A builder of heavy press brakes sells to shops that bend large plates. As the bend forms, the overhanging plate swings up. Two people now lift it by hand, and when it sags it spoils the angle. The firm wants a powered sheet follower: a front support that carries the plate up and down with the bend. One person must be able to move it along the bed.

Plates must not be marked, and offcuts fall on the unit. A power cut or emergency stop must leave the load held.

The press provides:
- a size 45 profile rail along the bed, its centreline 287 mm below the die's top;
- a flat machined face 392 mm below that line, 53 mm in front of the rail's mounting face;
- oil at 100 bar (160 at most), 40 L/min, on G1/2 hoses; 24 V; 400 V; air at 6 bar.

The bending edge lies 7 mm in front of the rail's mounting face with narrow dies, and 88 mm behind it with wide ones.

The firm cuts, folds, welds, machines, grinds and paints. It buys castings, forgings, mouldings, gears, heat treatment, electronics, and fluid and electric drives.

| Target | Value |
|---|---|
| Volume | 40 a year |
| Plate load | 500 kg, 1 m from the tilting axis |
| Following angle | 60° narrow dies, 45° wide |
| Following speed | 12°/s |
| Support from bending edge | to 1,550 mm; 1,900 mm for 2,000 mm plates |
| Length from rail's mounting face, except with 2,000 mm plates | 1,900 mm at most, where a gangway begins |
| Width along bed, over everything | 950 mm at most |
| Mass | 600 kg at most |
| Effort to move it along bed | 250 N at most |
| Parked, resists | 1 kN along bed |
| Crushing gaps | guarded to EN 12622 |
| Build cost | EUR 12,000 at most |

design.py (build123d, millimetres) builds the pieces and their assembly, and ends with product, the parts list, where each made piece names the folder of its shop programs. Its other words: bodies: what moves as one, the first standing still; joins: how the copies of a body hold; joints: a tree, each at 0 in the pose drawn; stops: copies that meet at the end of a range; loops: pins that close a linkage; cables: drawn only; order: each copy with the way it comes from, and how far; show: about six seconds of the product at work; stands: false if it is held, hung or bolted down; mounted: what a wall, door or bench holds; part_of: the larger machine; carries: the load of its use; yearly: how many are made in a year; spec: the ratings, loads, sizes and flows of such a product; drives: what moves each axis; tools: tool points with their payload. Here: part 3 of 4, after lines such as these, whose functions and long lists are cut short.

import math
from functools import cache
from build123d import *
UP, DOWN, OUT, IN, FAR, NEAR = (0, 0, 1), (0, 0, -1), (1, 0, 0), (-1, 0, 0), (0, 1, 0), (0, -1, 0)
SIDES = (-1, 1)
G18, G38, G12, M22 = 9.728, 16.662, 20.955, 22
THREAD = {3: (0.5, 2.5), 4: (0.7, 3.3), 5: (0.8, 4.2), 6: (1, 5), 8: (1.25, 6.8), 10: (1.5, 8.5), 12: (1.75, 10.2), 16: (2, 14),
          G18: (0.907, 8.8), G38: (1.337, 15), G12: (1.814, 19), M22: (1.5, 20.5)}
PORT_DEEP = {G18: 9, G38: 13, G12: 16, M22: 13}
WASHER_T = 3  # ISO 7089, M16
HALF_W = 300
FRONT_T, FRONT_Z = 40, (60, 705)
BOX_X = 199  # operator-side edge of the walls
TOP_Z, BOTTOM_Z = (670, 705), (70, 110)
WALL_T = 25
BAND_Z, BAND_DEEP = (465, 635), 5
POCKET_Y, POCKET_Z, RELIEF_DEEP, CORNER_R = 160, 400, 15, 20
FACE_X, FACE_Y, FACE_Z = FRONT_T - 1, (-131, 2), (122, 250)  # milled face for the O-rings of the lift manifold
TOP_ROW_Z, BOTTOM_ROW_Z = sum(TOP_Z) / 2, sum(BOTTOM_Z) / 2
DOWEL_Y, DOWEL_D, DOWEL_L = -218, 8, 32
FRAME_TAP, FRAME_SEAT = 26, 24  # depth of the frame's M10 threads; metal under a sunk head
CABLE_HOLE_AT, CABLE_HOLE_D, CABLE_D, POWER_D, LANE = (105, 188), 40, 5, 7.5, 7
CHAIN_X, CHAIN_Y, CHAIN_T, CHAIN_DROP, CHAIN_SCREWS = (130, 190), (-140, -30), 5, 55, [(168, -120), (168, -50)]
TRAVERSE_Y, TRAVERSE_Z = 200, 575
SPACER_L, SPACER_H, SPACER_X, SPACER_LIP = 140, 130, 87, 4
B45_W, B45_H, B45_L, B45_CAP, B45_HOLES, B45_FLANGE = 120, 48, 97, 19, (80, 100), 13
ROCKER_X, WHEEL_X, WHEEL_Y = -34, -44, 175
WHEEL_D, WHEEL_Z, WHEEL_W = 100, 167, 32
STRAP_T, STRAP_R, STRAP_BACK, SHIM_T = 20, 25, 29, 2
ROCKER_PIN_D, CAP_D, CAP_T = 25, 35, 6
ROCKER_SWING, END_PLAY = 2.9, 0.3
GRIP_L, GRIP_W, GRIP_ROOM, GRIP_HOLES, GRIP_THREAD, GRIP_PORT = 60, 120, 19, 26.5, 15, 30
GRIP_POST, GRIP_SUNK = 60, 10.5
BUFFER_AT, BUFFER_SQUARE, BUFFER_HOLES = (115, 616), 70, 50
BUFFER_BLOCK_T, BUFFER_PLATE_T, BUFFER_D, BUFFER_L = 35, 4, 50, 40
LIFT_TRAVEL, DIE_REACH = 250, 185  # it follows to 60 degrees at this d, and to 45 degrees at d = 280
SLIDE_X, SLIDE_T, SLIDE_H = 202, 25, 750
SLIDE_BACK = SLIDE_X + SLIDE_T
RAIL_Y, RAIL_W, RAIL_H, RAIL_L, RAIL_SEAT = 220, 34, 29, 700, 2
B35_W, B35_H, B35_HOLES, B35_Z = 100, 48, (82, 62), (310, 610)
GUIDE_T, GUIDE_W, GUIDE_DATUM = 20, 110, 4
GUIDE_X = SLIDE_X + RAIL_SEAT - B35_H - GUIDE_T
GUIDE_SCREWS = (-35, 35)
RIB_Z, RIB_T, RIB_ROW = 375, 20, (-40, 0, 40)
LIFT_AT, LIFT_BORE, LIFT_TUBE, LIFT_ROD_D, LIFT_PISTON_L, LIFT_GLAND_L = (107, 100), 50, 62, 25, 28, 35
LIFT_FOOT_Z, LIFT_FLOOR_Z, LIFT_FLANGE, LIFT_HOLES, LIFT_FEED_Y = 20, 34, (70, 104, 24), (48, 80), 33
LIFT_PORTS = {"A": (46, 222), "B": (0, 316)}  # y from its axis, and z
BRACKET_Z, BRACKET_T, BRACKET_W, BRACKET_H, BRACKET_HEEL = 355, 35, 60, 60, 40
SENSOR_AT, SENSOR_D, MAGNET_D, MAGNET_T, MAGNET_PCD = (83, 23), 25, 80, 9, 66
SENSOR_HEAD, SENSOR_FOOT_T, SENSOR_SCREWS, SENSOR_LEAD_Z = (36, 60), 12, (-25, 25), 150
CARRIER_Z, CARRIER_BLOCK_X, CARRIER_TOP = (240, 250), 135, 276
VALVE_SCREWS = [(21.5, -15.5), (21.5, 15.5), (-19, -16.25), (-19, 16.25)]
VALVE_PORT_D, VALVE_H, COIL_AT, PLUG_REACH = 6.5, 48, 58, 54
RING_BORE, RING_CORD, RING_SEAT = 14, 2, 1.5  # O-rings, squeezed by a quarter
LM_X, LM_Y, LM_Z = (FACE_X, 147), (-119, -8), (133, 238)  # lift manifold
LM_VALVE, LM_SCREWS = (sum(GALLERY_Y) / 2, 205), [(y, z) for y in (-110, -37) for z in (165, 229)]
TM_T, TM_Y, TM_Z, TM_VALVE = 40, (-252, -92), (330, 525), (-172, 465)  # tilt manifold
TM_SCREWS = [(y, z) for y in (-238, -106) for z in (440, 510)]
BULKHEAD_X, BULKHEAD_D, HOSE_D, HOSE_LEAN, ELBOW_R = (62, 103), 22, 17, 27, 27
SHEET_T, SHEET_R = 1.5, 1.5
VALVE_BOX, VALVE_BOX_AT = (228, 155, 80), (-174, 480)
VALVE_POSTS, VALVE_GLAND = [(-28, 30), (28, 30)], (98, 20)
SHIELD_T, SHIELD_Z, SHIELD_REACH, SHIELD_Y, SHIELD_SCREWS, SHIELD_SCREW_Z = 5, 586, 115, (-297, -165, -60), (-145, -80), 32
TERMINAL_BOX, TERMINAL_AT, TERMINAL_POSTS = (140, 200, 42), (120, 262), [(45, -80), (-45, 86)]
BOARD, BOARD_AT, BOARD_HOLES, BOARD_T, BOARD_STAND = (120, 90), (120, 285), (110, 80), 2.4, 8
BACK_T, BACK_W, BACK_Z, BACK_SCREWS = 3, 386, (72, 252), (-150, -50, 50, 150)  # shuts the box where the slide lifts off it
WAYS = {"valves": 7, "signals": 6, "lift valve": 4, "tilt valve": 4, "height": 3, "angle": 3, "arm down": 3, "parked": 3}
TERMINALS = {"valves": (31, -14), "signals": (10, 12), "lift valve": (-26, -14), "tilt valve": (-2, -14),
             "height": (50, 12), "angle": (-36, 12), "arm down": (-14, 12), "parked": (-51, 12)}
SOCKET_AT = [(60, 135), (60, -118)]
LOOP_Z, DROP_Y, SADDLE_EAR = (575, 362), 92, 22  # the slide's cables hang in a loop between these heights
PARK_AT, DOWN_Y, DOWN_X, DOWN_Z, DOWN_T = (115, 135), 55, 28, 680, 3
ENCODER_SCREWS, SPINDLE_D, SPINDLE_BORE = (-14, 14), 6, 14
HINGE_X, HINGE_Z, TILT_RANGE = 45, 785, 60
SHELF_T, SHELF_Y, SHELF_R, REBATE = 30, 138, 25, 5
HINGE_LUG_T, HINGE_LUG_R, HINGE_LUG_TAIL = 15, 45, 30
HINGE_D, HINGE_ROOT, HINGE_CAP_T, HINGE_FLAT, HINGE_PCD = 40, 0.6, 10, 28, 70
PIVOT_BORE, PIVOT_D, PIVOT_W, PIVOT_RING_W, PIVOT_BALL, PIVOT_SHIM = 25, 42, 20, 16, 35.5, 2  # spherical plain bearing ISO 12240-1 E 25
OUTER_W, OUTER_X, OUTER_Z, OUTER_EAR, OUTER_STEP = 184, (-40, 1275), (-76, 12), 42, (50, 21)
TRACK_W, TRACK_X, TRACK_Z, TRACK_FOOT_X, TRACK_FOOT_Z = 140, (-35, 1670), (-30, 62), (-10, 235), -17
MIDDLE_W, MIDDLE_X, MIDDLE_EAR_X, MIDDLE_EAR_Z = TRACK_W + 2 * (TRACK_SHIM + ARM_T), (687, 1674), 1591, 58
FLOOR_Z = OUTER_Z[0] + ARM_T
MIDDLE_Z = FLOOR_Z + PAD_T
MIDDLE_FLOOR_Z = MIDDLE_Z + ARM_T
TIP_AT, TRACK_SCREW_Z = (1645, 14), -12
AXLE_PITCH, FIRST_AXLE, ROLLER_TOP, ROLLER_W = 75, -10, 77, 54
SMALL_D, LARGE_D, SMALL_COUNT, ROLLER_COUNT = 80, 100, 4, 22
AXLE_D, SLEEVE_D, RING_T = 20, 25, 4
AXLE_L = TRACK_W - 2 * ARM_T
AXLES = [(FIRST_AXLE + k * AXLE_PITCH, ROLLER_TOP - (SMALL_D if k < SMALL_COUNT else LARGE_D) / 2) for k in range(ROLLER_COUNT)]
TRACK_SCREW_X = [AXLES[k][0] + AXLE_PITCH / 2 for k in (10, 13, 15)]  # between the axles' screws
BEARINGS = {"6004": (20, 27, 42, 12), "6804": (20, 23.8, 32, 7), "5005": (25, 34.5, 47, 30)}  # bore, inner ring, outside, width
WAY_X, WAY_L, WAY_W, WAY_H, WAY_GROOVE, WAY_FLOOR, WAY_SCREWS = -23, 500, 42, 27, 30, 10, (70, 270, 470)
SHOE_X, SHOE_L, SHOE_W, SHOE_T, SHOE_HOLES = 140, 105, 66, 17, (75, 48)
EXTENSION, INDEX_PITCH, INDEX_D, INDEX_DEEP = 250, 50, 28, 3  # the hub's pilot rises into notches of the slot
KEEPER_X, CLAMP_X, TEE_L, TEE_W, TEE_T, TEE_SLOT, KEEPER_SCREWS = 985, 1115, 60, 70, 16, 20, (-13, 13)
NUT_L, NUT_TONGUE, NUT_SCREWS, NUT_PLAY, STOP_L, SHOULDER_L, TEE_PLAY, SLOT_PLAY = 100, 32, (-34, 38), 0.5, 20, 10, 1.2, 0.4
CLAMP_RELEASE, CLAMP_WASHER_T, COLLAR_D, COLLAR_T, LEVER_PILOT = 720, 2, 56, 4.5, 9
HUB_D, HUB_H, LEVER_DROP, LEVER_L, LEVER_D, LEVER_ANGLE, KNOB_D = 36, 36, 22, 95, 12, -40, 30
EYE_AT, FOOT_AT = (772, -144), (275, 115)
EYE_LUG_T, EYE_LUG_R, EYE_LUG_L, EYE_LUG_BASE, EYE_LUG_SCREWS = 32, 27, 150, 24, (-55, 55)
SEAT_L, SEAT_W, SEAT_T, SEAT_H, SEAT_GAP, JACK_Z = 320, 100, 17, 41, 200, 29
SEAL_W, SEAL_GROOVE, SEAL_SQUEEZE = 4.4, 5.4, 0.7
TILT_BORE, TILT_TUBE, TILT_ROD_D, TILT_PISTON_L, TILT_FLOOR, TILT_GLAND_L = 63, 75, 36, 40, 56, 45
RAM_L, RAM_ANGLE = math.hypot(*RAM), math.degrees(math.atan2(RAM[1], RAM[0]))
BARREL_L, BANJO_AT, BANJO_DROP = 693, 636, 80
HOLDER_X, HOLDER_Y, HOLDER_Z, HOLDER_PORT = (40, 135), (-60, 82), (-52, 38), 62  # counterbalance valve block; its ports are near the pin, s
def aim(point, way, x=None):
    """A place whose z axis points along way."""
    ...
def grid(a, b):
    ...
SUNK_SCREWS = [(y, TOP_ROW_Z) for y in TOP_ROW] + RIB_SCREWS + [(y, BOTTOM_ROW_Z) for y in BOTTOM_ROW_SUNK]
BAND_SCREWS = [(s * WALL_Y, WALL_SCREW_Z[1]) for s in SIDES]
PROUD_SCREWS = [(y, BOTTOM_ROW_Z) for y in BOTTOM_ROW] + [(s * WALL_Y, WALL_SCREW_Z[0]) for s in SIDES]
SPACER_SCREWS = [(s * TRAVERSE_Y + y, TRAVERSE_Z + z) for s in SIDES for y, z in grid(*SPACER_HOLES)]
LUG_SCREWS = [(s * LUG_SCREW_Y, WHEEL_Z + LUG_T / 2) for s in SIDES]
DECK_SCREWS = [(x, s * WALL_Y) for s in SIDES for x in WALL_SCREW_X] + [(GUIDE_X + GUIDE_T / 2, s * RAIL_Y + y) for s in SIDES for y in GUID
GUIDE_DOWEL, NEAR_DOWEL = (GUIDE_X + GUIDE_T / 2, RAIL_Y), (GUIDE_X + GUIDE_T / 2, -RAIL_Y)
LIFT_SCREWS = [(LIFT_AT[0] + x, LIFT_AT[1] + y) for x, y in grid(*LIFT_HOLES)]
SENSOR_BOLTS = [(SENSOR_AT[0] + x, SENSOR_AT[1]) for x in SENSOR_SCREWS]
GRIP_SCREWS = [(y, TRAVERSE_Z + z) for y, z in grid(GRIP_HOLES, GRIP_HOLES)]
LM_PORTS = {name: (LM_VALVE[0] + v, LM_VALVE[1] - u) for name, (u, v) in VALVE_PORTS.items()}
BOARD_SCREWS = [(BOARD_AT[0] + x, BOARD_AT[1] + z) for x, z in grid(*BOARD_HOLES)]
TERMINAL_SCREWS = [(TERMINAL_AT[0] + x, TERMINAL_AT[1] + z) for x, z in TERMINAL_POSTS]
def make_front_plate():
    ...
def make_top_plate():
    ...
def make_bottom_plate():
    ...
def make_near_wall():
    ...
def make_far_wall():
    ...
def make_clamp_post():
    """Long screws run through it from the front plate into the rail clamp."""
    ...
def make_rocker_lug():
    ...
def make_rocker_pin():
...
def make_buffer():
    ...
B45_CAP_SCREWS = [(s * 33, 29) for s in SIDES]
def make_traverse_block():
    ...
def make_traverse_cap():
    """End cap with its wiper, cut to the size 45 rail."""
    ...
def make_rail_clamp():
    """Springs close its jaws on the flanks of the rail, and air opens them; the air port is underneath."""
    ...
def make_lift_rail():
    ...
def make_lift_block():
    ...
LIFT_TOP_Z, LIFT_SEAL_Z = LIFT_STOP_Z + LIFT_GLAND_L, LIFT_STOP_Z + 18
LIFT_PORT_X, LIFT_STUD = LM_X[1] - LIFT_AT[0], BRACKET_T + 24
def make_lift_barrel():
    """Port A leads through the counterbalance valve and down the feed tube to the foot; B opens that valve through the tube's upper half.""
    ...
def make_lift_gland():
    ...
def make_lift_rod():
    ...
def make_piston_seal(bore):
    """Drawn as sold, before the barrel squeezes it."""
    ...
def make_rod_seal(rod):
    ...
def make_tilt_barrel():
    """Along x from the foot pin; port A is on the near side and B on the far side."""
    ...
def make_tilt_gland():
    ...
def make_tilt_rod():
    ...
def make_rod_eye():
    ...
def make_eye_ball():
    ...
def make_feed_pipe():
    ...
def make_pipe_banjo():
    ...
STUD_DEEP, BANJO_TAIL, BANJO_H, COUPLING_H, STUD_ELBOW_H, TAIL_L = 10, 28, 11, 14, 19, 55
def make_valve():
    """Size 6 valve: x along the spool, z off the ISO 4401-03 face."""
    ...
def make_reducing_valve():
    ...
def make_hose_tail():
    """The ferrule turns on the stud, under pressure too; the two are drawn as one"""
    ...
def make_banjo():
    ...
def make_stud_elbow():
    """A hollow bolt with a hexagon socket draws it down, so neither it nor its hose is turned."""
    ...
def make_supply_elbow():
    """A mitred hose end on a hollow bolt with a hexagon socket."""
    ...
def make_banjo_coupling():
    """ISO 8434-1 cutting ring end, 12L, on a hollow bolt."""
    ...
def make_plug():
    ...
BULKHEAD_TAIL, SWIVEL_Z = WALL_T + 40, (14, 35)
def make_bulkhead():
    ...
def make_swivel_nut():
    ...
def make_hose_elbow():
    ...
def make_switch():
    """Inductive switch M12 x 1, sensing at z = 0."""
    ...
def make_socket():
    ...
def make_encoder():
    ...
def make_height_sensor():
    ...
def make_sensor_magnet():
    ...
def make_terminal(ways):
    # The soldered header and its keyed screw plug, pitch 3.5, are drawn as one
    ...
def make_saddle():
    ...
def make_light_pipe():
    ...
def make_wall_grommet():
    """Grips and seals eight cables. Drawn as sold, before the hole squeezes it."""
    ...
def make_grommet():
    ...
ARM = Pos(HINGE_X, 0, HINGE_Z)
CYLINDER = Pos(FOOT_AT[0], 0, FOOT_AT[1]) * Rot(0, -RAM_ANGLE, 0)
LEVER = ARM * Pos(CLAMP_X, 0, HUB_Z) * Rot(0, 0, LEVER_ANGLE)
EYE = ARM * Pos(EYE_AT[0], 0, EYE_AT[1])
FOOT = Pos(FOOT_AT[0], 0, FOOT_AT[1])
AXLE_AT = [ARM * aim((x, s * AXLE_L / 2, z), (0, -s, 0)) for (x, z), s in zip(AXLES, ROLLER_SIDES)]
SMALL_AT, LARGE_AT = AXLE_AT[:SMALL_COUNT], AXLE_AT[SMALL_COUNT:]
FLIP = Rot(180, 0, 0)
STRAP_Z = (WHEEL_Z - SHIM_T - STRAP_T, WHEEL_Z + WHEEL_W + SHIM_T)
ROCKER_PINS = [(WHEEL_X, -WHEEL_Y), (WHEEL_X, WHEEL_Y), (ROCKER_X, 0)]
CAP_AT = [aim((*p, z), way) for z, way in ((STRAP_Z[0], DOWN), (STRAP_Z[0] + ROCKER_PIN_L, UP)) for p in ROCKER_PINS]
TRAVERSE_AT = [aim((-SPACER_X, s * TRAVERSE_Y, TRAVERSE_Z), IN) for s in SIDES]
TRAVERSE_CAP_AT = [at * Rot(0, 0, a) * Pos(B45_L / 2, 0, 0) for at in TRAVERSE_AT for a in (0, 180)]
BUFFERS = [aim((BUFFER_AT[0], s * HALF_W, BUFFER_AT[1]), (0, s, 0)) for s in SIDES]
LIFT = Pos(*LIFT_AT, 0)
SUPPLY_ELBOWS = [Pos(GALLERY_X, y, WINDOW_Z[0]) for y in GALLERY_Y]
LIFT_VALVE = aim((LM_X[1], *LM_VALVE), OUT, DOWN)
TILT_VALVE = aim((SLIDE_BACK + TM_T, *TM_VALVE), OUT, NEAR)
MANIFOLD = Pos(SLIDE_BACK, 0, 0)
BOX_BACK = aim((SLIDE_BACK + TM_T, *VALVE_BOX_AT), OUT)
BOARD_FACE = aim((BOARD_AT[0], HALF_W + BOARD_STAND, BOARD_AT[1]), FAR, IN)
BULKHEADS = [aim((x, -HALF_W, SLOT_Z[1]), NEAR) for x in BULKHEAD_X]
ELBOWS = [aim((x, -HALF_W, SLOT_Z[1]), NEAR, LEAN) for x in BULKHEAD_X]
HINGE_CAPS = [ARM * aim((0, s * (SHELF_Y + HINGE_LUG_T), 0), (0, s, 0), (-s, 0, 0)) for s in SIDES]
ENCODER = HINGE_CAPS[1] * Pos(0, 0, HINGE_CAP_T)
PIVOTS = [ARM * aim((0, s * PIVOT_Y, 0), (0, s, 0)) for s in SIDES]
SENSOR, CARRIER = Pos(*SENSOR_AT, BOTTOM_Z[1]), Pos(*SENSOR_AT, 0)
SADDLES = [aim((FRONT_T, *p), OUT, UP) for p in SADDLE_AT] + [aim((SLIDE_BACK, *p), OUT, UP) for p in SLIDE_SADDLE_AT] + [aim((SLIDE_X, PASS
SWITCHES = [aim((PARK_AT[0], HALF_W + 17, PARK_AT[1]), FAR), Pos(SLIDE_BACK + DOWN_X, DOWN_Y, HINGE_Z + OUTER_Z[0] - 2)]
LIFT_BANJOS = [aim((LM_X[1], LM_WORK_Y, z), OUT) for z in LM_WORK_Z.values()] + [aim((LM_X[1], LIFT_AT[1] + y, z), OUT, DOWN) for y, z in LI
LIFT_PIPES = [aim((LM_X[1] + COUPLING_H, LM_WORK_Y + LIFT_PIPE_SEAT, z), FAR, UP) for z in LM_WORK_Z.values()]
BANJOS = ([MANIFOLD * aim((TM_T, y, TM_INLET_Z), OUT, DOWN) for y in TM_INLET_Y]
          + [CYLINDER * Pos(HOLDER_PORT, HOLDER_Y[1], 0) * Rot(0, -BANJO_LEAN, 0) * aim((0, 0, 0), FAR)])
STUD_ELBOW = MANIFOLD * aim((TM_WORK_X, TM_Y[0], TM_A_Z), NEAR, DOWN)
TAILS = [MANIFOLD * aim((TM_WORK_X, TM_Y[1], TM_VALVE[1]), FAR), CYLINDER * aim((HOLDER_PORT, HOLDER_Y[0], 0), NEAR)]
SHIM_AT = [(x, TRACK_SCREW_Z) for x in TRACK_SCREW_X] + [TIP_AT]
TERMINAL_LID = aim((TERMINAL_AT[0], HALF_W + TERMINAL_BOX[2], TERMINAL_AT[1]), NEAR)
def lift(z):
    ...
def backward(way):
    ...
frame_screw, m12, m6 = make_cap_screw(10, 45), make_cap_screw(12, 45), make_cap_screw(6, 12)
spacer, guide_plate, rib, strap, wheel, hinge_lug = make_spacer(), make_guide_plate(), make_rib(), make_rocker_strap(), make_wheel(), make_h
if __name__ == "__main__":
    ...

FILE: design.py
    rocker_pin, pin_cap, shim, boss, eye_lug, foot_lug = make_rocker_pin(), make_pin_cap(), make_wheel_shim(), make_boss(), make_eye_lug(), make_foot_lug()
    small_roller, large_roller, roller_axle, axle_ring = make_small_roller(), make_large_roller(), make_axle(), make_axle_ring()
    inner = {name: make_inner_ring(name) for name in BEARINGS}
    outer = {name: make_outer_ring(name) for name in BEARINGS}
    seats = {name: (RING_T, RING_T + ROLLER_W - size[3]) for name, size in BEARINGS.items()}
    block, block_cap, lift_block, rail = make_traverse_block(), make_traverse_cap(), make_lift_block(), make_lift_rail()
    tail, plug, clip, switch_nut = make_hose_tail(), make_plug(), make_clip(), make_nut(12, 17, 4)
    valve, o_ring, slide_pad, track_shim, dowel = make_valve(), make_o_ring(), make_slide_pad(), make_track_shim(), make_dowel()
    small_tube, large_tube, washer = make_small_tube(), make_large_tube(), make_ring(17, 30, WASHER_T)
    cover_post, terminal_post = VALVE_BOX[2] - 2 * SHEET_T, TERMINAL_BOX[2] - SHEET_T
    terminals = {name: BOARD_FACE * Pos(*p, BOARD_T) * make_terminal(WAYS[name]) for name, p in TERMINALS.items()}

    assembly = Compound(children=[
        Location() * make_front_plate(),  # Front plate-1
        lift(TOP_Z[0]) * make_top_plate(),  # Top plate-1
        lift(BOTTOM_Z[0]) * make_bottom_plate(),  # Bottom plate-1
        Pos(0, -HALF_W, 0) * make_near_wall(),  # Near wall-1
        Pos(0, HALF_W - WALL_T, 0) * make_far_wall(),  # Far wall-1
        *[Pos(GUIDE_X + GUIDE_T / 2, s * RAIL_Y, 0) * guide_plate for s in SIDES],  # Guide plate
        *[Pos(FRONT_T, s * RAIL_Y, RIB_Z) * rib for s in SIDES],  # Rib
        *[aim((10.5, *p), IN) * frame_screw for p in SUNK_SCREWS],  # Front screw
        *[aim((FRONT_T - FRAME_SEAT, *p), IN) * frame_screw for p in BAND_SCREWS],  # Front screw
        *[aim((RELIEF_DEEP, *p), IN) * frame_screw for p in PROUD_SCREWS],  # Front screw
        *[Pos(*p, TOP_Z[0] + FRAME_SEAT) * frame_screw for p in DECK_SCREWS],  # Top screw
        *[aim((*p, BOTTOM_Z[1] - FRAME_SEAT), DOWN) * frame_screw for p in DECK_SCREWS],  # Bottom screw
        *[aim((GUIDE_X + GUIDE_T, s * RAIL_Y + y, RIB_Z), OUT) * make_cap_screw(10, 35) for s in SIDES for y in GUIDE_SCREWS],  # Rib screw
        *[aim((FRONT_T - DOWEL_L / 2, DOWEL_Y, z), OUT) * dowel for z in (BOTTOM_ROW_Z, TOP_ROW_Z)],  # Dowel
        *[Pos(*GUIDE_DOWEL, z - DOWEL_L / 2) * dowel for z in (BOTTOM_Z[1], TOP_Z[0])],  # Dowel
        Pos(*NEAR_DOWEL, TOP_Z[0] - DOWEL_L / 2) * dowel,  # Dowel-5
        aim((BOX_X - BACK_T, 0, 0), OUT) * make_back_cover(),  # Back cover-1
        *[aim((BOX_X, y, BOTTOM_ROW_Z), OUT) * make_sunk_screw(4, 12) for y in BACK_SCREWS],  # Back cover screw
        lift(BOTTOM_Z[0] - CHAIN_T) * make_chain_bracket(),  # Chain bracket-1
        *[aim((*p, BOTTOM_Z[0] - CHAIN_T), DOWN) * make_cap_screw(8, 20) for p in CHAIN_SCREWS],  # Chain bracket screw

        *[Pos(0, s * TRAVERSE_Y, TRAVERSE_Z) * spacer for s in SIDES],  # Spacer
        *[aim((FRONT_T - 13, *p), OUT) * m12 for p in SPACER_SCREWS],  # Spacer screw
        *[at * block for at in TRAVERSE_AT],  # Traverse block
        *[at * block_cap for at in TRAVERSE_CAP_AT],  # Traverse block cap
        *[at * aim((B45_CAP, *p), OUT) * make_button_screw(4, 25) for at in TRAVERSE_CAP_AT for p in B45_CAP_SCREWS],  # Wiper screw
        *[at * Pos(*p, B45_FLANGE) * make_cap_screw(10, 35) for at in TRAVERSE_AT for p in grid(*B45_HOLES)],  # Traverse screw
        *[at * make_buffer_block() for at in BUFFERS],  # Buffer block
        *[at * lift(BUFFER_BLOCK_T) * make_buffer_plate() for at in BUFFERS],  # Buffer plate
        *[at * lift(BUFFER_BLOCK_T + BUFFER_PLATE_T) * make_buffer() for at in BUFFERS],  # Buffer
        *[at * Pos(*p, BUFFER_BLOCK_T + BUFFER_PLATE_T) * make_cap_screw(6, 50) for at in BUFFERS for p in grid(BUFFER_HOLES, BUFFER_HOLES)],  # Buffer screw

        lift(WHEEL_Z) * make_rocker_lug(),  # Rocker lug-1
        Pos(ROCKER_X, 0, WHEEL_Z) * make_rocker_bush(),  # Rocker bush-1
        *[aim((FRONT_T - 13, *p), OUT) * m12 for p in LUG_SCREWS],  # Lug screw
        *[Pos(ROCKER_X, 0, z) * strap for z in STRAP_Z],  # Rocker strap
        *[Pos(*p, STRAP_Z[0]) * rocker_pin for p in ROCKER_PINS],  # Rocker pin
        *[at * pin_cap for at in CAP_AT],  # Pin cap
        *[at * lift(CAP_T) * make_sunk_screw(8, 20) for at in CAP_AT],  # Pin cap screw
        *[Pos(*p, WHEEL_Z - SHIM_T) * shim for p in ROCKER_PINS],  # Wheel shim
        *[Pos(*p, STRAP_Z[1]) * FLIP * shim for p in ROCKER_PINS[:2]],  # Wheel shim
        *[Pos(*p, WHEEL_Z) * wheel for p in ROCKER_PINS[:2]],  # Wheel
        *[Pos(*p, WHEEL_Z + BEARINGS["5005"][3]) * make_wheel_tube() for p in ROCKER_PINS[:2]],  # Wheel tube
        *[Pos(*p, WHEEL_Z) * inner["5005"] for p in ROCKER_PINS[:2]],  # Wheel bearing inner
        *[Pos(*p, WHEEL_Z) * outer["5005"] for p in ROCKER_PINS[:2]],  # Wheel bearing outer
        aim((BAND_DEEP, 0, TRAVERSE_Z), IN) * make_clamp_post(),  # Clamp post-1
        aim((-SPACER_X, 0, TRAVERSE_Z), IN) * make_rail_clamp(),  # Rail clamp-1
        *[aim((FRONT_T - GRIP_SUNK, *p), OUT) * make_cap_screw(10, 130) for p in GRIP_SCREWS],  # Rail clamp screw

        LIFT * make_lift_barrel(),  # Lift barrel-1
        LIFT * make_lift_gland(),  # Lift gland-1
        LIFT * make_lift_rod(),  # Lift rod-1
        LIFT * lift(LIFT_SEAL_Z) * make_rod_seal(LIFT_ROD_D),  # Lift rod seal-1
        LIFT * lift(LIFT_FLOOR_Z + (LIFT_PISTON_L - SEAL_W) / 2) * make_piston_seal(LIFT_BORE),  # Lift piston seal-1
        *[aim((*p, BOTTOM_Z[1] - FRAME_SEAT), DOWN) * frame_screw for p in LIFT_SCREWS],  # Lift flange screw
        *[aim((GUIDE_X + GUIDE_T, s * RAIL_Y, z), OUT, UP) * lift_block for s in SIDES for z in B35_Z],  # Lift block
        *[aim((GUIDE_X, s * RAIL_Y + y, at + z), IN) * make_cap_screw(10, 35) for s in SIDES for at in B35_Z for y, z in grid(*B35_HOLES)],  # Lift block screw

        *[at * make_supply_elbow() for at in SUPPLY_ELBOWS],  # Supply elbow
        Location() * make_lift_manifold(),  # Lift manifold-1
        *[aim((LM_X[1], *p), OUT) * make_cap_screw(8, 120) for p in LM_SCREWS],  # Lift manifold screw
        *[aim((FACE_X + RING_SEAT / 2, *p), OUT) * o_ring for p in (LM_PORTS["P"], LM_PORTS["T"])],  # Port seal
        *[aim(point, backward(way)) * plug for point, way, _ in LM_GALLERIES],  # Port plug
        *[MANIFOLD * aim(point, backward(way)) * plug for point, way, _ in TM_GALLERIES],  # Port plug
        LIFT_VALVE * valve,  # Lift valve-1
        *[at * Pos(*p, VALVE_H - 6) * make_cap_screw(5, 50) for at in (LIFT_VALVE, TILT_VALVE) for p in VALVE_SCREWS],  # Valve screw
        *[at * tail for at in TAILS],  # Hose tail
        *[at * make_banjo_coupling() for at in LIFT_BANJOS],  # Banjo coupling
        LIFT_PIPES[0] * make_raise_pipe(),  # Raise pipe-1
        LIFT_PIPES[1] * make_lower_pipe(),  # Lower pipe-1
        *[at * make_bulkhead() for at in BULKHEADS],  # Bulkhead fitting
        *[at * make_ring(BULKHEAD_D + 0.5, 37, 3) for at in BULKHEADS],  # Bulkhead washer
        *[at * lift(3) * make_nut(BULKHEAD_D, 30, 9) for at in BULKHEADS],  # Bulkhead nut
        *[at * make_swivel_nut() for at in ELBOWS],  # Swivel nut
        *[at * make_hose_elbow() for at in ELBOWS],  # Hose elbow

        SENSOR * make_height_sensor(),  # Height sensor-1
        *[aim((*p, BOTTOM_Z[1] - FRAME_SEAT), DOWN) * make_cap_screw(8, 35) for p in SENSOR_BOLTS],  # Sensor screw
        *[at * make_switch() for at in SWITCHES],  # Proximity switch
        aim((PARK_AT[0], HALF_W, PARK_AT[1]), FAR) * switch_nut,  # Switch nut-1
        *[Pos(SLIDE_BACK + DOWN_X, DOWN_Y, z) * switch_nut for z in (DOWN_Z + DOWN_T, DOWN_Z - 4)],  # Switch nut
        aim((*SOCKET_AT[0], BOTTOM_Z[0]), DOWN) * make_socket(),  # Valve socket-1
        aim((*SOCKET_AT[1], BOTTOM_Z[0]), DOWN) * make_socket(),  # Panel socket-1
        aim((CABLE_HOLE_AT[0], HALF_W - WALL_T, CABLE_HOLE_AT[1]), FAR) * make_wall_grommet(),  # Wall grommet-1
        *[at * make_saddle() for at in SADDLES],  # Cable saddle
        *[at * Pos(0, SADDLE_EAR, 4) * make_cap_screw(5, 12) for at in SADDLES],  # Saddle screw
        *[aim((x, HALF_W, z), FAR) * make_standoff(3, 5.5, BOARD_STAND, 6) for x, z in BOARD_SCREWS],  # Board standoff
        BOARD_FACE * make_junction_board(),  # Junction board-1
        *[terminals[name] for name in WAYS if WAYS[name] == 7],  # Valve trunk terminal
        *[terminals[name] for name in WAYS if WAYS[name] == 6],  # Trunk terminal
        *[terminals[name] for name in WAYS if WAYS[name] == 4],  # Valve terminal
        *[terminals[name] for name in WAYS if WAYS[name] == 3],  # Terminal
        *[BOARD_FACE * Pos(*p, BOARD_T) * make_cap_screw(3, 8) for p in grid(*BOARD_HOLES)],  # Board screw
        *[aim((x, HALF_W, z), FAR) * make_standoff(6, 10, terminal_post, 10) for x, z in TERMINAL_SCREWS],  # Short standoff
        TERMINAL_LID * make_terminal_cover(),  # Terminal cover-1
        *[TERMINAL_LID * Pos(*p, 0) * make_light_pipe() for p in LAMP_HOLES],  # Light pipe
        *[aim((x, HALF_W + TERMINAL_BOX[2], z), FAR) * make_button_screw(6, 12) for x, z in TERMINAL_SCREWS],  # Cover screw

        Pos(SLIDE_X, 0, 0) * make_slide_plate(),  # Slide plate-1
        *[aim((SLIDE_X + RAIL_SEAT, s * RAIL_Y, 0), IN, UP) * rail for s in SIDES],  # Lift rail
        *[aim((SLIDE_X + RAIL_SEAT - RAIL_H + 12, *p), IN) * make_cap_screw(8, 30) for p in RAIL_SCREWS],  # Rail screw
        Pos(*LIFT_AT, BRACKET_Z) * make_lift_bracket(),  # Lift bracket-1
        *[aim((SLIDE_BACK, *p), OUT) * m12 for p in BRACKET_BOLTS],  # Bracket screw
        Pos(*LIFT_AT, BRACKET_Z + BRACKET_T) * make_nut(16, 24, 14.8, 4.8),  # Rod nut-1
        CARRIER * make_sensor_bracket(),  # Sensor bracket-1
        *[aim((SLIDE_BACK, *p), OUT) * make_cap_screw(8, 40) for p in CARRIER_BOLTS],  # Sensor bracket screw
        CARRIER * lift(CARRIER_Z[1]) * make_sensor_magnet(),  # Sensor magnet-1
        *[CARRIER * Pos(*p, CARRIER_Z[1] + MAGNET_T) * make_cap_screw(6, 20) for p in MAGNET_SCREWS],  # Magnet screw
        lift(SHELF_Z) * make_near_shelf(),  # Near shelf-1
        lift(SHELF_Z) * make_far_shelf(),  # Far shelf-1
        *[ARM * Pos(0, s * (SHELF_Y + HINGE_LUG_T / 2), 0) * hinge_lug for s in SIDES],  # Hinge lug
        *[aim((SLIDE_BACK, *p), OUT) * m12 for p in SHELF_BOLTS],  # Shelf screw
        HINGE_CAPS[0] * make_hinge_pin(),  # Hinge pin-1
        HINGE_CAPS[1] * make_encoder_pin(),  # Encoder pin-1
        *[at * Pos(*p, HINGE_CAP_T) * make_cap_screw(10, 25) for at in HINGE_CAPS for p in HINGE_SCREWS],  # Hinge screw
        *[at * make_pivot_inner() for at in PIVOTS],  # Hinge bearing inner
        *[at * lift(PIVOT_W / 2) * make_ring(PIVOT_BORE + 0.1, 35, PIVOT_SHIM) for at in PIVOTS],  # Hinge shim
        ENCODER * make_encoder(),  # Tilt encoder-1
        *[ENCODER * Pos(0, y, 10) * make_cap_screw(3, 16) for y in ENCODER_SCREWS],  # Encoder screw
        *[FOOT * aim((0, s * EYE_LUG_CENTRE, 0), (0, s, 0), (0, 0, -s)) * foot_lug for s in SIDES],  # Foot lug
        *[aim((SLIDE_X + 12.5, *p), IN) * make_cap_screw(12, 30) for p in FOOT_BOLTS],  # Foot screw
        MANIFOLD * make_tilt_manifold(),  # Tilt manifold-1
        *[aim((SLIDE_BACK + TM_T - 9, *p), OUT) * make_cap_screw(8, 45) for p in TM_SCREWS],  # Manifold screw
        TILT_VALVE * valve,  # Tilt valve-1
        MANIFOLD * aim(CAVITY_AT, DOWN) * make_reducing_valve(),  # Reducing valve-1
        *[at * make_banjo() for at in BANJOS],  # Banjo
        STUD_ELBOW * make_stud_elbow(),  # Stud elbow-1
        BOX_BACK * make_valve_back(),  # Valve box back-1
        BOX_BACK * Pos(*VALVE_GLAND, 0) * make_grommet(),  # Grommet-1
        *[BOX_BACK * Pos(*p, SHEET_T) * make_standoff(6, 10, cover_post, 12) for p in VALVE_POSTS],  # Long standoff
        BOX_BACK * lift(VALVE_BOX[2]) * Rot(0, 180, 0) * make_valve_cover(),  # Valve cover-1
        *[BOX_BACK * Pos(*p, VALVE_BOX[2]) * make_button_screw(6, 12) for p in VALVE_POSTS],  # Cover screw
        Pos(SLIDE_BACK, 0, SHIELD_Z) * make_shield(),  # Shield-1
        Pos(SLIDE_BACK, DOWN_Y, DOWN_Z) * make_switch_bracket(),  # Switch bracket-1
        *[aim((SLIDE_BACK + t, *p), OUT) * m6 for p, t in zip(SHEET_SCREWS, (SHIELD_T, SHIELD_T, DOWN_T, DOWN_T))],  # Sheet screw

        CYLINDER * make_tilt_barrel(),  # Tilt barrel-1
        CYLINDER * make_tilt_gland(),  # Tilt gland-1
        CYLINDER * make_tilt_rod(),  # Tilt rod-1
        CYLINDER * Pos(RAM_L, 0, 0) * make_rod_eye(),  # Rod eye-1
        CYLINDER * aim((BARREL_L - TILT_GLAND_L + 25, 0, 0), OUT) * make_rod_seal(TILT_ROD_D),  # Tilt rod seal-1
        CYLINDER * aim((TILT_FLOOR + (TILT_PISTON_L - SEAL_W) / 2, 0, 0), OUT) * make_piston_seal(TILT_BORE),  # Tilt piston seal-1
        CYLINDER * make_feed_pipe(),  # Feed pipe-1
        CYLINDER * aim((BANJO_AT, 0, -55), DOWN, IN) * make_pipe_banjo(),  # Pipe banjo-1
        *[at * aim((0, 0, 0), FAR) * make_eye_ball() for at in (FOOT, EYE)],  # Eye ball
        *[at * aim((0, 0, 0), FAR) * make_eye_pin() for at in (FOOT, EYE)],  # Eye pin
        *[at * aim((0, s * CLIP_Y, 0), (0, s, 0), (-s, 0, 0)) * clip for at in (FOOT, EYE) for s in SIDES],  # Eye clip

        ARM * make_outer_channel(),  # Outer channel-1
        *[ARM * aim((0, s * OUTER_W / 2, 0), (0, s, 0)) * boss for s in SIDES],  # Hinge boss
        *[at * make_pivot_outer() for at in PIVOTS],  # Hinge bearing outer
        ARM * aim((0, OUTER_W / 2 + BOSS_FLOOR, 0), FAR) * make_encoder_spindle(),  # Encoder spindle-1
        ARM * aim((0, OUTER_W / 2 + BOSS_FLOOR + SPINDLE_L - 3, 0), FAR) * make_ring(0, 6, 3),  # Encoder magnet-1
        ARM * Pos(EYE_AT[0], 0, OUTER_Z[0]) * make_bracket_seat(),  # Bracket seat-1
        *[EYE * aim((0, s * EYE_LUG_CENTRE, 0), (0, s, 0), (-s, 0, 0)) * eye_lug for s in SIDES],  # Eye lug
        *[EYE * aim((*p, EYE_LUG_H - EYE_LUG_BASE), DOWN) * washer for p in EYE_BOLTS],  # Eye lug washer
        *[EYE * aim((*p, EYE_LUG_H - EYE_LUG_BASE - WASHER_T), DOWN) * make_cap_screw(16, 45) for p in EYE_BOLTS],  # Eye lug screw
        *[EYE * aim((s * (EYE_LUG_L / 2 + 50), t * EYE_LUG_CENTRE, EYE_LUG_H + SEAT_T - JACK_Z), (s, 0, 0)) * make_set_screw(12, 50) for s in SIDES for t in SIDES],  # Jack screw
        ARM * Pos(WAY_X, 0, FLOOR_Z) * make_slideway(),  # Slideway-1
        *[ARM * Pos(WAY_X + x, 0, FLOOR_Z + WAY_FLOOR) * make_sunk_screw(8, 18) for x in WAY_SCREWS],  # Slideway screw
        *[ARM * Pos(*p, FLOOR_Z) * slide_pad for p in PADS],  # Slide pad
        ARM * Pos(KEEPER_X, 0, MIDDLE_FLOOR_Z + TEE_PLAY) * make_keeper(),  # Keeper-1
        *[ARM * aim((KEEPER_X + x, 0, OUTER_Z[0]), DOWN) * make_cap_screw(10, 30) for x in KEEPER_SCREWS],  # Keeper screw
        ARM * Pos(CLAMP_X, 0, MIDDLE_FLOOR_Z) * make_clamp_nut(),  # Clamp nut-1
        ARM * aim((CLAMP_X + NUT_SCREWS[0], 0, MIDDLE_Z - NUT_PLAY), DOWN) * make_shoulder_screw(STOP_L),  # Stop screw-1
        ARM * aim((CLAMP_X + NUT_SCREWS[1], 0, MIDDLE_Z - NUT_PLAY), DOWN) * make_shoulder_screw(SHOULDER_L),  # Shoulder screw-1
        LEVER * make_ring(INDEX_D + 0.1, 40, CLAMP_WASHER_T),  # Clamp washer-1
        LEVER * make_lever_hub(),  # Lever hub-1
        LEVER * aim((HUB_D / 2 - LEVER_PILOT, 0, -LEVER_DROP), OUT) * make_lever_rod(),  # Lever rod-1
        LEVER * aim((HUB_D / 2 - LEVER_PILOT + LEVER_ROD_L, 0, -LEVER_DROP), OUT) * make_knob(),  # Ball knob-1

        ARM * make_middle_channel(),  # Middle channel-1
        ARM * aim((0, -TRACK_W / 2, 0), NEAR) * make_near_rail(),  # Near roller rail-1
        ARM * aim((0, TRACK_W / 2, 0), NEAR) * make_far_rail(),  # Far roller rail-1
        ARM * Pos(SHOE_X, 0, TRACK_FOOT_Z) * make_shoe(),  # Shoe-1
        *[ARM * aim((*p, TRACK_FOOT_Z - SHOE_T), DOWN) * make_button_screw(8, 25) for p in SHOE_SCREWS],  # Shoe screw
        *[ARM * aim((x, s * MIDDLE_W / 2, TRACK_SCREW_Z), (0, s, 0)) * make_sunk_screw(8, 18) for s in SIDES for x in TRACK_SCREW_X],  # Track screw
        *[ARM * aim((x, s * TRACK_W / 2, z), (0, s, 0), DOWN) * track_shim for s in SIDES for x, z in SHIM_AT],  # Track shim
        ARM * aim((TIP_AT[0], -AXLE_L / 2, TIP_AT[1]), FAR) * make_tip_stay(),  # Tip stay-1
        *[ARM * aim((TIP_AT[0], s * MIDDLE_W / 2, TIP_AT[1]), (0, s, 0)) * make_flanged_screw(12, 35, 28) for s in SIDES],  # Stay screw
        *[at * roller_axle for at in AXLE_AT[:-1]],  # Axle
        AXLE_AT[-1] * make_tip_axle(),  # Tip axle-1
        *[ARM * aim((x, s * TRACK_W / 2, z), (0, s, 0)) * make_flanged_screw(10, 20, 21) for s in SIDES for x, z in AXLES[:-1]],  # Axle screw
        *[ARM * aim((x, s * TRACK_W / 2, z), (0, s, 0)) * make_flanged_screw(12, 25, 28) for s in SIDES for x, z in AXLES[-1:]],  # Tip axle screw
        *[at * end * axle_ring for at in AXLE_AT for end in (Location(), lift(JOURNAL_L) * FLIP)],  # Axle ring
        *[at * lift(RING_T) * small_roller for at in SMALL_AT],  # Orange roller
        *[at * lift(RING_T) * large_roller for at in LARGE_AT[:-1]],  # Dark roller
        LARGE_AT[-1] * lift(RING_T) * large_roller,  # Pale roller-1
        *[at * lift(RING_T + BEARINGS["6804"][3]) * small_tube for at in SMALL_AT],  # Small roller tube
        *[at * lift(RING_T + BEARINGS["6004"][3]) * large_tube for at in LARGE_AT],  # Roller tube
        *[at * lift(z) * inner["6804"] for at in SMALL_AT for z in seats["6804"]],  # Small bearing inner
        *[at * lift(z) * outer["6804"] for at in SMALL_AT for z in seats["6804"]],  # Small bearing outer
        *[at * lift(z) * inner["6004"] for at in LARGE_AT for z in seats["6004"]],  # Roller bearing inner
        *[at * lift(z) * outer["6004"] for at in LARGE_AT for z in seats["6004"]],  # Roller bearing outer
    ])


# ---------------------------------------------------------------- product

BLUE, GREY, PALE, STEEL, BLACK = "#10457f paint", "#8e8e8e paint", "#e9e6e3 paint", "zinc steel", "blackened steel"
YELLOW, NAVY, SKY, TAUPE = "#e3cd1c paint", "#07182a plastic", "#0a9be8 paint", "#857a78 paint"
S355, C45, CRMO, SHEET, ALU, BRONZE = "structural steel S355", "steel C45", "alloy steel 42CrMo4", "steel DC01", "aluminium 6061-T6", "phosphor bronze"
S235 = "mild steel S235"
LIFT_CYLINDER = "hydraulic cylinder 50/25 x 250, middle flange, with counterbalance valve set to 70 bar, 160 bar"
TILT_CYLINDER = "hydraulic cylinder 63/36 x 550, spherical eyes 32, with feed pipe and counterbalance valve set to 50 bar, 160 bar"
WHEEL_BEARING = "full complement cylindrical roller bearing SL04 5005, sealed, 25 x 47 x 30, 65 kN static"
HINGE_BEARING = "spherical plain bearing GE25, PTFE lined, 25 x 42 x 20"
TRAVERSE_BLOCK = "ball guide block size 45, flanged"
CRANE_BUFFER = "rubber buffer 50 x 40 on a square plate"
HOSE_END = "90 degree hose end DN10 with swivel nut M22 x 1.5"


def names(piece, first=1, last=None):
    return [f"{piece}-{k}" for k in range(first, (last or first) + 1)]


def ones(*pieces):
    return [f"{piece}-1" for piece in pieces]


def thread(male, d, start, end, pitch=None):
    return {"male": male, "d": d, "pitch": pitch or THREAD[d][0], "from": list(start), "to": list(end)}


def axial(male, d, z0, z1, pitch=None):
    return thread(male, d, (0, 0, z0), (0, 0, z1), pitch)


def made(name, material, finish, **more):
    return name, {"folder": name.lower().replace(" ", "_"), "material": material, "finish": finish, **more}


def standard(name, size, finish=BLACK):
    return name, {"bought": size, "finish": finish}


def unit(name, sold_as, finish, material="steel", **more):
    return name, {"bought": sold_as, "finish": finish, "material": material, **more}


def put(copies, way=None, travel=60, **more):
    return {"put": [copies] if isinstance(copies, str) else copies, **({"from": list(way), "travel": travel} if way else {}), **more}


def group(name, *steps):
    return {"group": name, "steps": list(steps)}


def spot(place, *point):
    return [round(k, 2) for k in (place * Pos(*point)).position]


def heading(place, *way):
    return [round(k, 4) for k in (place * Pos(*way)).position - place.position]


# Socket screws are class 10.9, and go in with medium thread lock, as do the lever's rod and the encoder's spindle.
TERMINAL_NAMES = {7: "Valve trunk terminal", 6: "Trunk terminal", 4: "Valve terminal", 3: "Terminal"}
stud = [axial(True, G38, 0, -STUD_DEEP)]
PIECES = dict([
    made("Front plate", S355, BLUE), made("Top plate", S355, GREY), made("Bottom plate", S355, GREY), made("Near wall", S355, BLUE),
    made("Far wall", S355, BLUE, threads=[thread(False, 12, (PARK_AT[0], 0, PARK_AT[1]), (PARK_AT[0], WALL_T, PARK_AT[1]), 1)]),
    made("Guide plate", S355, GREY), made("Rib", S355, BLUE), made("Spacer", C45, STEEL), made("Clamp post", C45, STEEL), made("Buffer block", S355, STEEL),
    made("Back cover", SHEET, GREY), made("Chain bracket", S235, STEEL), made("Sensor bracket", ALU, "aluminium"), made("Slide pad", "acetal (POM)", "white plastic"),
    made("Rocker lug", S355, PALE), made("Rocker bush", BRONZE, "bronze"), made("Rocker strap", S355, PALE), made("Rocker pin", CRMO, BLACK),
    made("Pin cap", C45, BLACK), made("Wheel shim", BRONZE, "bronze"), made("Wheel", C45, "#4d5a66 paint"),
    made("Raise pipe", S235, STEEL), made("Lower pipe", S235, STEEL),
    made("Lift manifold", ALU, "aluminium"), made("Tilt manifold", ALU, "aluminium"),
    made("Junction board", "FR4", "green plastic"), made("Terminal cover", SHEET, TAUPE),
    made("Slide plate", S355, GREY), made("Lift bracket", S355, STEEL), made("Near shelf", S355, BLUE), made("Far shelf", S355, BLUE), made("Hinge lug", S355, BLUE),
    made("Hinge pin", CRMO, STEEL), made("Encoder pin", CRMO, STEEL), made("Foot lug", S355, STEEL), made("Eye pin", CRMO, STEEL),
    made("Valve box back", SHEET, TAUPE), made("Valve cover", SHEET, TAUPE), made("Shield", S235, BLUE), made("Switch bracket", SHEET, STEEL),
    made("Outer channel", S235, GREY), made("Hinge boss", S355, GREY, threads=[axial(False, SPINDLE_D, BOSS_FLOOR, BOSS_FLOOR - 12)]),
    made("Encoder spindle", "stainless steel 303", "stainless steel", threads=[axial(True, SPINDLE_D, -2.5, -10)]),
    made("Bracket seat", S355, GREY), made("Eye lug", S355, GREY), made("Slideway", C45, BLACK), made("Keeper", C45, BLACK),
    made("Clamp nut", C45, BLACK, threads=[axial(False, 16, TEE_T, 0)]),
    made("Lever hub", C45, STEEL, threads=[axial(True, 16, INDEX_L + STUD_RELIEF, STUD_L), thread(False, 8, *[(HUB_D / 2 - LEVER_PILOT - k, 0, -LEVER_DROP) for k in (0, 16)])]),
    made("Lever rod", C45, STEEL, threads=[axial(True, 8, -3, -14), axial(True, 8, LEVER_ROD_L + 3, LEVER_ROD_L + 14)]),
    made("Middle channel", S235, GREY), made("Near roller rail", S235, GREY), made("Far roller rail", S235, GREY), made("Shoe", BRONZE, "bronze"),
    made("Tip stay", C45, STEEL), made("Axle", C45, YELLOW), made("Tip axle", C45, YELLOW), made("Axle ring", BRONZE, "bronze"),
    made("Wheel tube", S235, BLACK), made("Small roller tube", S235, BLACK), made("Roller tube", S235, BLACK),
    made("Orange roller", "PA6", "#f79320 plastic"),
    made("Dark roller", "PA6", NAVY), made("Pale roller", "PA6", "#dcdcdc plastic", folder="dark_roller"),

    *[standard(name, "ISO4762 " + size) for name, size in {
        "Front screw": "M10x45", "Top screw": "M10x45", "Bottom screw": "M10x45", "Rib screw": "M10x35", "Lift block screw": "M10x35", "Spacer screw": "M12x45",
        "Lug screw": "M12x45", "Bracket screw": "M12x45", "Shelf screw": "M12x45", "Traverse screw": "M10x35", "Lift flange screw": "M10x45", "Foot screw": "M12x30",
        "Buffer screw": "M6x50", "Magnet screw": "M6x20", "Sheet screw": "M6x12", "Valve screw": "M5x50", "Sensor screw": "M8x35", "Saddle screw": "M5x12",
        "Board screw": "M3x8", "Encoder screw": "M3x16", "Rail screw": "M8x30", "Manifold screw": "M8x45", "Hinge screw": "M10x25", "Keeper screw": "M10x30",
        "Eye lug screw": "M16x45", "Lift manifold screw": "M8x120", "Sensor bracket screw": "M8x40", "Chain bracket screw": "M8x20", "Rail clamp screw": "M10x130"}.items()],
    standard("Pin cap screw", "ISO10642 M8x20"), standard("Slideway screw", "ISO10642 M8x18"), standard("Track screw", "ISO10642 M8x18"), standard("Back cover screw", "ISO10642 M4x12"),
    standard("Cover screw", "ISO7380 M6x12"), standard("Shoe screw", "ISO7380 M8x25"), standard("Wiper screw", "ISO7380 M4x25", STEEL), standard("Jack screw", "ISO4026 M12x50"),
    standard("Rod nut", "ISO7040 M16", STEEL), standard("Port seal", "ORING 14x2", "black rubber"),  # NBR
    standard("Eye lug washer", "ISO7089 M16"), standard("Dowel", "ISO2338 8x32", "steel"),
    standard("Encoder magnet", "MAGNET 6x3", "steel"),
    *[standard(f"{name} {ring}", "BEARING " + size, "steel") for name, size in (("Small bearing", "6804"), ("Roller bearing", "6004")) for ring in ("inner", "outer")],
    *[unit(f"{name} {ring}", sold_as, "steel") for name, sold_as in (("Wheel bearing", WHEEL_BEARING), ("Hinge bearing", HINGE_BEARING)) for ring in ("inner", "outer")],
    *[unit(name, f"low head socket screw M{m}x{length} with captive washer, class 10.9", BLACK, threads=[axial(True, m, 0, -length)])
      for name, m, length in (("Axle screw", 10, 20), ("Tip axle screw", 12, 25), ("Stay screw", 12, 35))],
    *[unit(name, f"shoulder screw ISO 7379, 10 x {length}, M8", BLACK, threads=[axial(True, 8, 0, -13)]) for name, length in (("Shoulder screw", SHOULDER_L), ("Stop screw", STOP_L))],
    unit("Switch nut", "sensor lock nut M12 x 1, 17 across flats", STEEL, "brass", threads=[axial(False, 12, 0, 4, 1)]),
    unit("Eye clip", "retaining ring DIN 983 32 x 1.5", BLACK, "spring steel", flexible=True),
    unit("Hinge shim", "shim ring DIN 988 25 x 35 x 2", "steel"),  # the far one sets the encoder's air gap; the near one is chosen from 0.1 to 3, to leave 0.1 of end play
    unit("Clamp washer", "hardened supporting washer DIN 988 28 x 40 x 2", "steel"), unit("Track shim", "slotted shim 30 x 30 x 1.5", "stainless steel", "stainless steel 304"),
    unit("Ball knob", "ball knob DIN 319, 30 x M8", NAVY, "bakelite", threads=[axial(False, 8, 0, 17)]),
    unit("Board standoff", "hexagon standoff M3 x 8", "brass", "brass", threads=[axial(True, 3, 0, -6), axial(False, 3, BOARD_STAND, 1.5)]),
    *[unit(name, f"hexagon standoff M6 x {length:g}", STEEL, threads=[axial(True, 6, 0, -foot), axial(False, 6, length, length - 15)])
      for name, length, foot in (("Short standoff", TERMINAL_BOX[2] - SHEET_T, 10), ("Long standoff", VALVE_BOX[2] - 2 * SHEET_T, 12))],
    unit("Buffer plate", CRANE_BUFFER, YELLOW), unit("Buffer", CRANE_BUFFER, NAVY, "rubber"),
    unit("Traverse block", TRAVERSE_BLOCK, "#c4c4c4 paint", grams=2300,
         threads=[thread(False, 4, (s * B45_L / 2, *p), (s * (B45_L / 2 - 10), *p)) for s in SIDES for p in B45_CAP_SCREWS]),
    unit("Traverse block cap", TRAVERSE_BLOCK, NAVY, "acetal (POM)"),
    unit("Lift rail", "profile rail size 35 x 700", "steel", grams=4400),
    unit("Lift block", "ball guide block size 35, flanged, with lubricant reservoirs", "steel", grams=1560, threads=[thread(False, 10, (x, y, 0), (x, y, 18)) for y, x in grid(*B35_HOLES)]),
    unit("Rail clamp", "rail clamp size 45, closed by springs, holds 1.4 kN, opened by air at 5.5 bar", BLACK,
         threads=[thread(False, 10, (*p, 0), (*p, GRIP_THREAD)) for p in grid(GRIP_HOLES, GRIP_HOLES)]
         + [thread(False, G18, (0, GRIP_W / 2, GRIP_PORT), (0, GRIP_W / 2 - PORT_DEEP[G18], GRIP_PORT))]),

    unit("Lift barrel", LIFT_CYLINDER, "#7d7674 paint", threads=[thread(False, G38, (LIFT_PORT_X, *p), (LIFT_PORT_X - 12, *p)) for p in LIFT_PORTS.values()]
         + [thread(False, 10, (*p, BOTTOM_Z[1]), (*p, BOTTOM_Z[1] + LIFT_FLANGE[2])) for p in grid(*LIFT_HOLES)] + [axial(False, LIFT_BORE, LIFT_TOP_Z, LIFT_TOP_Z - 24, 1.5)]),
    unit("Lift gland", LIFT_CYLINDER, STEEL, threads=[axial(True, LIFT_BORE, LIFT_TOP_Z, LIFT_TOP_Z - 20, 1.5)]),
    unit("Lift rod", LIFT_CYLINDER, "chrome", threads=[axial(True, 16, BRACKET_Z + 30, BRACKET_Z + LIFT_STUD)]),
    unit("Lift rod seal", LIFT_CYLINDER, "blue plastic", "TPU"), unit("Lift piston seal", LIFT_CYLINDER, "black rubber", "rubber NBR"),
    unit("Tilt barrel", TILT_CYLINDER, SKY, threads=[thread(False, G38, (HOLDER_PORT, y, 0), (HOLDER_PORT, y - 14 * s, 0)) for y, s in zip(HOLDER_Y, SIDES)]
         + [thread(False, G38, (BANJO_AT, 0, -55), (BANJO_AT, 0, -43)), thread(False, TILT_BORE, (BARREL_L, 0, 0), (BARREL_L - 24, 0, 0), 1.5)]),
    unit("Tilt gland", TILT_CYLINDER, SKY, threads=[thread(True, TILT_BORE, (BARREL_L, 0, 0), (BARREL_L - 20, 0, 0), 1.5)]),
    unit("Tilt rod", TILT_CYLINDER, "chrome"), unit("Rod eye", TILT_CYLINDER, SKY), unit("Eye ball", TILT_CYLINDER, "steel"),
    unit("Tilt rod seal", TILT_CYLINDER, "blue plastic", "TPU"), unit("Tilt piston seal", TILT_CYLINDER, "black rubber", "rubber NBR"),
    unit("Feed pipe", TILT_CYLINDER, STEEL), unit("Pipe banjo", TILT_CYLINDER, "#8a7612 paint", threads=stud),
    unit("Lift valve", "4/3 proportional solenoid valve size 6, 16 L/min, A and B to T in the middle, 24 V 30 W", BLACK, grams=2000),
    unit("Tilt valve", "4/3 proportional solenoid valve size 6, 32 L/min, A and B to T in the middle, 24 V 30 W", BLACK, grams=2000),
    unit("Reducing valve", "pressure reducing and relieving cartridge M22 x 1.5, 60 L/min, set to 45 bar", STEEL, grams=220, threads=[axial(True, M22, 0, -STUD_DEEP)]),
    unit("Hose tail", "straight hose end DN10 with live swivel, G3/8", STEEL, threads=stud), unit("Banjo", "banjo hose end DN10, G3/8", STEEL, threads=stud),
    unit("Stud elbow", "block banjo hose end DN10 with socket bolt, G3/8", STEEL, threads=stud),
    unit("Supply elbow", "tall banjo hose end DN10 with socket bolt, G3/8", "#c4c4c4 paint", threads=stud),
    unit("Banjo coupling", "cutting ring banjo coupling 12L, G3/8", STEEL, threads=stud),
    unit("Port plug", "taper screw plug DIN 906 R1/8", STEEL, threads=[axial(True, G18, 0, -7)]),
    unit("Bulkhead fitting", "bulkhead hose end DN10, M22 x 1.5", YELLOW, threads=[axial(True, BULKHEAD_D, 0, 26, 1.5)]),
    unit("Bulkhead washer", "washer 22.5 x 37 x 3", BLACK), unit("Bulkhead nut", "bulkhead lock nut M22 x 1.5", YELLOW, threads=[axial(False, BULKHEAD_D, 0, 9, 1.5)]),
    unit("Swivel nut", HOSE_END, YELLOW, threads=[axial(False, BULKHEAD_D, SWIVEL_Z[0], SWIVEL_Z[0] + 14, 1.5)]), unit("Hose elbow", HOSE_END, STEEL),
    unit("Height sensor", "magnetostrictive position sensor 300 mm in a guard tube, 24 V 1 W", "stainless steel", "stainless steel 304", grams=750,
         threads=[thread(False, 8, (x, 0, 0), (x, 0, SENSOR_FOOT_T)) for x in SENSOR_SCREWS]),
    unit("Sensor magnet", "ring magnet for a position sensor, in a flange", "aluminium", "aluminium"),
    unit("Tilt encoder", "absolute magnetic encoder 36 mm, 14 bit, 24 V 0.5 W", "black plastic", "aluminium", grams=45),
    unit("Proximity switch", "inductive proximity switch M12, range 4 mm, 24 V 0.2 W", STEEL, "brass", grams=30, threads=[axial(True, 12, 0, -48, 1)]),
    *[unit(name, f"round panel connector M16, {pins} pins, coded, 24 V {amps} A", "#0b7a64 plastic", "PA6", grams=25, threads=[axial(True, 16, 0, -11, 1.5)])
      for name, pins, amps in (("Valve socket", 7, 5), ("Panel socket", 12, 3))],
    *[unit(name, f"plug-in terminal, {ways} ways at 3.5 mm, 8 A", "green plastic", "PA6", grams=ways + 1) for ways, name in TERMINAL_NAMES.items()],
    unit("Light pipe", "panel light pipe 3 x 30", "clear", "PC"), unit("Cable saddle", "screw-on cable saddle", "black plastic", "PA6"), unit("Grommet", "cable grommet 5 x 16.5", "black rubber", "rubber NBR"),
    unit("Wall grommet", "multiple cable grommet 40, eight ways", "black rubber", "rubber NBR"),
])

ROLLERS = names("Orange roller", 1, SMALL_COUNT) + names("Dark roller", 1, ROLLER_COUNT - SMALL_COUNT - 1) + ["Pale roller-1"]
TUBES = names("Small roller tube", 1, SMALL_COUNT) + names("Roller tube", 1, ROLLER_COUNT - SMALL_COUNT)
PLUGS = [copy for ways, name in TERMINAL_NAMES.items() for copy in names(name, 1, list(WAYS.values()).count(ways))]
AXLE_NAMES = names("Axle", 1, ROLLER_COUNT - 1) + ["Tip axle-1"]


def races(ring):
    small, large = 2 * SMALL_COUNT, 2 * (ROLLER_COUNT - SMALL_COUNT)
    return names("Small bearing " + ring, 1, small) + names("Roller bearing " + ring, 1, large)


INNERS, OUTERS = races("inner"), races("outer")
BODIES = {
    "carriage": ["Front plate-1"],
    "rocker": names("Rocker strap", 1, 2) + names("Rocker pin", 1, 3) + names("Pin cap", 1, 6) + names("Pin cap screw", 1, 6) + names("Wheel shim", 1, 5)
    + names("Wheel bearing inner", 1, 2) + names("Wheel tube", 1, 2),
    **{f"wheel {k}": [f"Wheel-{k}", f"Wheel bearing outer-{k}"] for k in (1, 2)},
    "slide": ones("Slide plate", "Lift rod", "Lift piston seal", "Lift bracket", "Rod nut", "Sensor bracket", "Sensor magnet", "Near shelf", "Far shelf", "Hinge pin", "Encoder pin", "Tilt encoder",
                  "Tilt manifold", "Tilt valve", "Reducing valve", "Stud elbow", "Hose tail", "Valve box back", "Grommet", "Valve cover", "Shield", "Switch bracket", "Eye ball", "Eye pin")
    + names("Lift rail", 1, 2) + names("Rail screw", 1, 18) + names("Bracket screw", 1, 4) + names("Sensor bracket screw", 1, 2) + names("Magnet screw", 1, 6)
    + names("Hinge lug", 1, 2) + names("Shelf screw", 1, 8) + names("Hinge bearing inner", 1, 2) + names("Hinge shim", 1, 2)
    + names("Hinge screw", 1, 6) + names("Encoder screw", 1, 2) + names("Foot lug", 1, 2) + names("Foot screw", 1, 4) + names("Manifold screw", 1, 4) + names("Port plug", 4, 9)
    + names("Valve screw", 5, 8) + names("Banjo", 1, 2) + names("Long standoff", 1, 2) + names("Cover screw", 3, 4) + names("Sheet screw", 1, 4)
    + names("Proximity switch", 2) + names("Switch nut", 2, 3) + names("Eye clip", 1, 2) + names("Cable saddle", 3, 5) + names("Saddle screw", 3, 5),
    "barrel": ones("Tilt barrel", "Tilt gland", "Tilt rod seal", "Feed pipe", "Pipe banjo") + ["Hose tail-2", "Banjo-3"],
    "rod": ones("Tilt rod", "Rod eye", "Tilt piston seal"),
    "arm": ones("Outer channel", "Encoder spindle", "Encoder magnet", "Bracket seat", "Slideway", "Keeper", "Clamp nut", "Clamp washer", "Shoulder screw", "Stop screw") + names("Hinge boss", 1, 2)
    + names("Hinge bearing outer", 1, 2) + names("Eye lug", 1, 2) + names("Eye lug washer", 1, 4) + names("Eye lug screw", 1, 4) + names("Jack screw", 1, 4) + names("Slideway screw", 1, 3)
    + names("Keeper screw", 1, 2) + names("Slide pad", 1, len(PADS)) + ["Eye ball-2", "Eye pin-2"] + names("Eye clip", 3, 4),
    "lever": ones("Lever hub", "Lever rod", "Ball knob"),
    "track": ones("Middle channel", "Near roller rail", "Far roller rail", "Shoe", "Tip stay") + names("Shoe screw", 1, 4) + names("Track screw", 1, 6) + names("Stay screw", 1, 2) + names("Track shim", 1, 8)
    + AXLE_NAMES + names("Axle screw", 1, 2 * ROLLER_COUNT - 2) + names("Tip axle screw", 1, 2) + names("Axle ring", 1, 2 * ROLLER_COUNT) + INNERS + TUBES,
    **{f"roller {k + 1}": [roller, *OUTERS[2 * k:2 * k + 2]] for k, roller in enumerate(ROLLERS)},
}

JOINS = [
    ["Hinge lug-1", "Near shelf-1", "weld"], ["Hinge lug-2", "Far shelf-1", "weld"],  # MAG fillets, one on the shelf and one under the lug's foot
    *[[piece, "Outer channel-1", "weld"] for piece in names("Hinge boss", 1, 2) + ["Bracket seat-1"]],  # MAG fillets
    ["Dowel-1", "Bottom plate-1", "press"], ["Dowel-2", "Top plate-1", "press"], ["Rocker bush-1", "Rocker lug-1", "press"],
    *[[dowel, "Guide plate-2", "press"] for dowel in names("Dowel", 3, 4)], ["Dowel-5", "Guide plate-1", "press"],
    *[[f"Hinge bearing outer-{k}", f"Hinge boss-{k}", "press"] for k in (1, 2)],
    *[[f"Wheel bearing outer-{k}", f"Wheel-{k}", "press"] for k in (1, 2)],
    *[[pad, "Outer channel-1", "press"] for pad in names("Slide pad", 1, len(PADS))],
    *[[ring, ROLLERS[k // 2], "press"] for k, ring in enumerate(OUTERS)],  # the axle rings keep them in when the polyamide swells
    *[[f"Eye clip-{k + 1}", f"Eye pin-{k // 2 + 1}", "snap"] for k in range(4)],
    *[[terminal, "Junction board-1", "solder"] for terminal in PLUGS],
    *[[f"Buffer-{k}", f"Buffer plate-{k}", "glue"] for k in (1, 2)],  # vulcanised on, as sold
    ["Feed pipe-1", "Tilt barrel-1", "weld"],  # as the cylinder is sold
    ["Encoder magnet-1", "Encoder spindle-1", "glue"], ["Grommet-1", "Valve box back-1", "snap"], ["Wall grommet-1", "Far wall-1", "press"],
    *[[pipe, "Terminal cover-1", "glue"] for pipe in names("Light pipe", 1, 2)],
]


JOINTS = [
    {"name": "lift", "type": "slide", "on": "carriage", "moves": "slide", "at": [*LIFT_AT, BRACKET_Z], "axis": UP, "range": [0, LIFT_TRAVEL]},
    {"name": "tilt", "type": "hinge", "on": "slide", "moves": "arm", "at": spot(ARM, 0, 0, 0), "axis": NEAR, "range": [0, TILT_RANGE]},
    {"name": "cylinder foot", "type": "hinge", "on": "slide", "moves": "barrel", "at": spot(FOOT, 0, 0, 0), "axis": NEAR},
    {"name": "stroke", "type": "slide", "on": "barrel", "moves": "rod", "at": spot(CYLINDER, BARREL_L, 0, 0), "axis": heading(CYLINDER, 1, 0, 0)},
    {"name": "clamp", "type": "screw", "on": "arm", "moves": "lever", "at": spot(LEVER, 0, 0, 0), "axis": UP, "pitch": 2, "range": [-CLAMP_RELEASE, 0], "holds_by": ["Lever hub-1", "Clamp washer-1"]},
    {"name": "extension", "type": "slide", "on": "arm", "moves": "track", "at": spot(ARM, CLAMP_X, 0, FLOOR_Z), "axis": OUT, "range": [0, EXTENSION], "after": {"clamp": -CLAMP_RELEASE},
     "holds_by": ["Clamp nut-1", "Middle channel-1"]},
    {"name": "rocker", "type": "hinge", "on": "carriage", "moves": "rocker", "at": [ROCKER_X, 0, WHEEL_Z], "axis": UP, "range": [-ROCKER_SWING, ROCKER_SWING]},
    *[{"name": f"wheel {k + 1}", "type": "hinge", "on": "rocker", "moves": f"wheel {k + 1}", "at": [*p, WHEEL_Z], "axis": UP} for k, p in enumerate(ROCKER_PINS[:2])],
    *[{"name": f"roller {k + 1}", "type": "hinge", "on": "track", "moves": f"roller {k + 1}", "at": spot(at, 0, 0, JOURNAL_L / 2), "axis": FAR} for k, at in enumerate(AXLE_AT)],
]
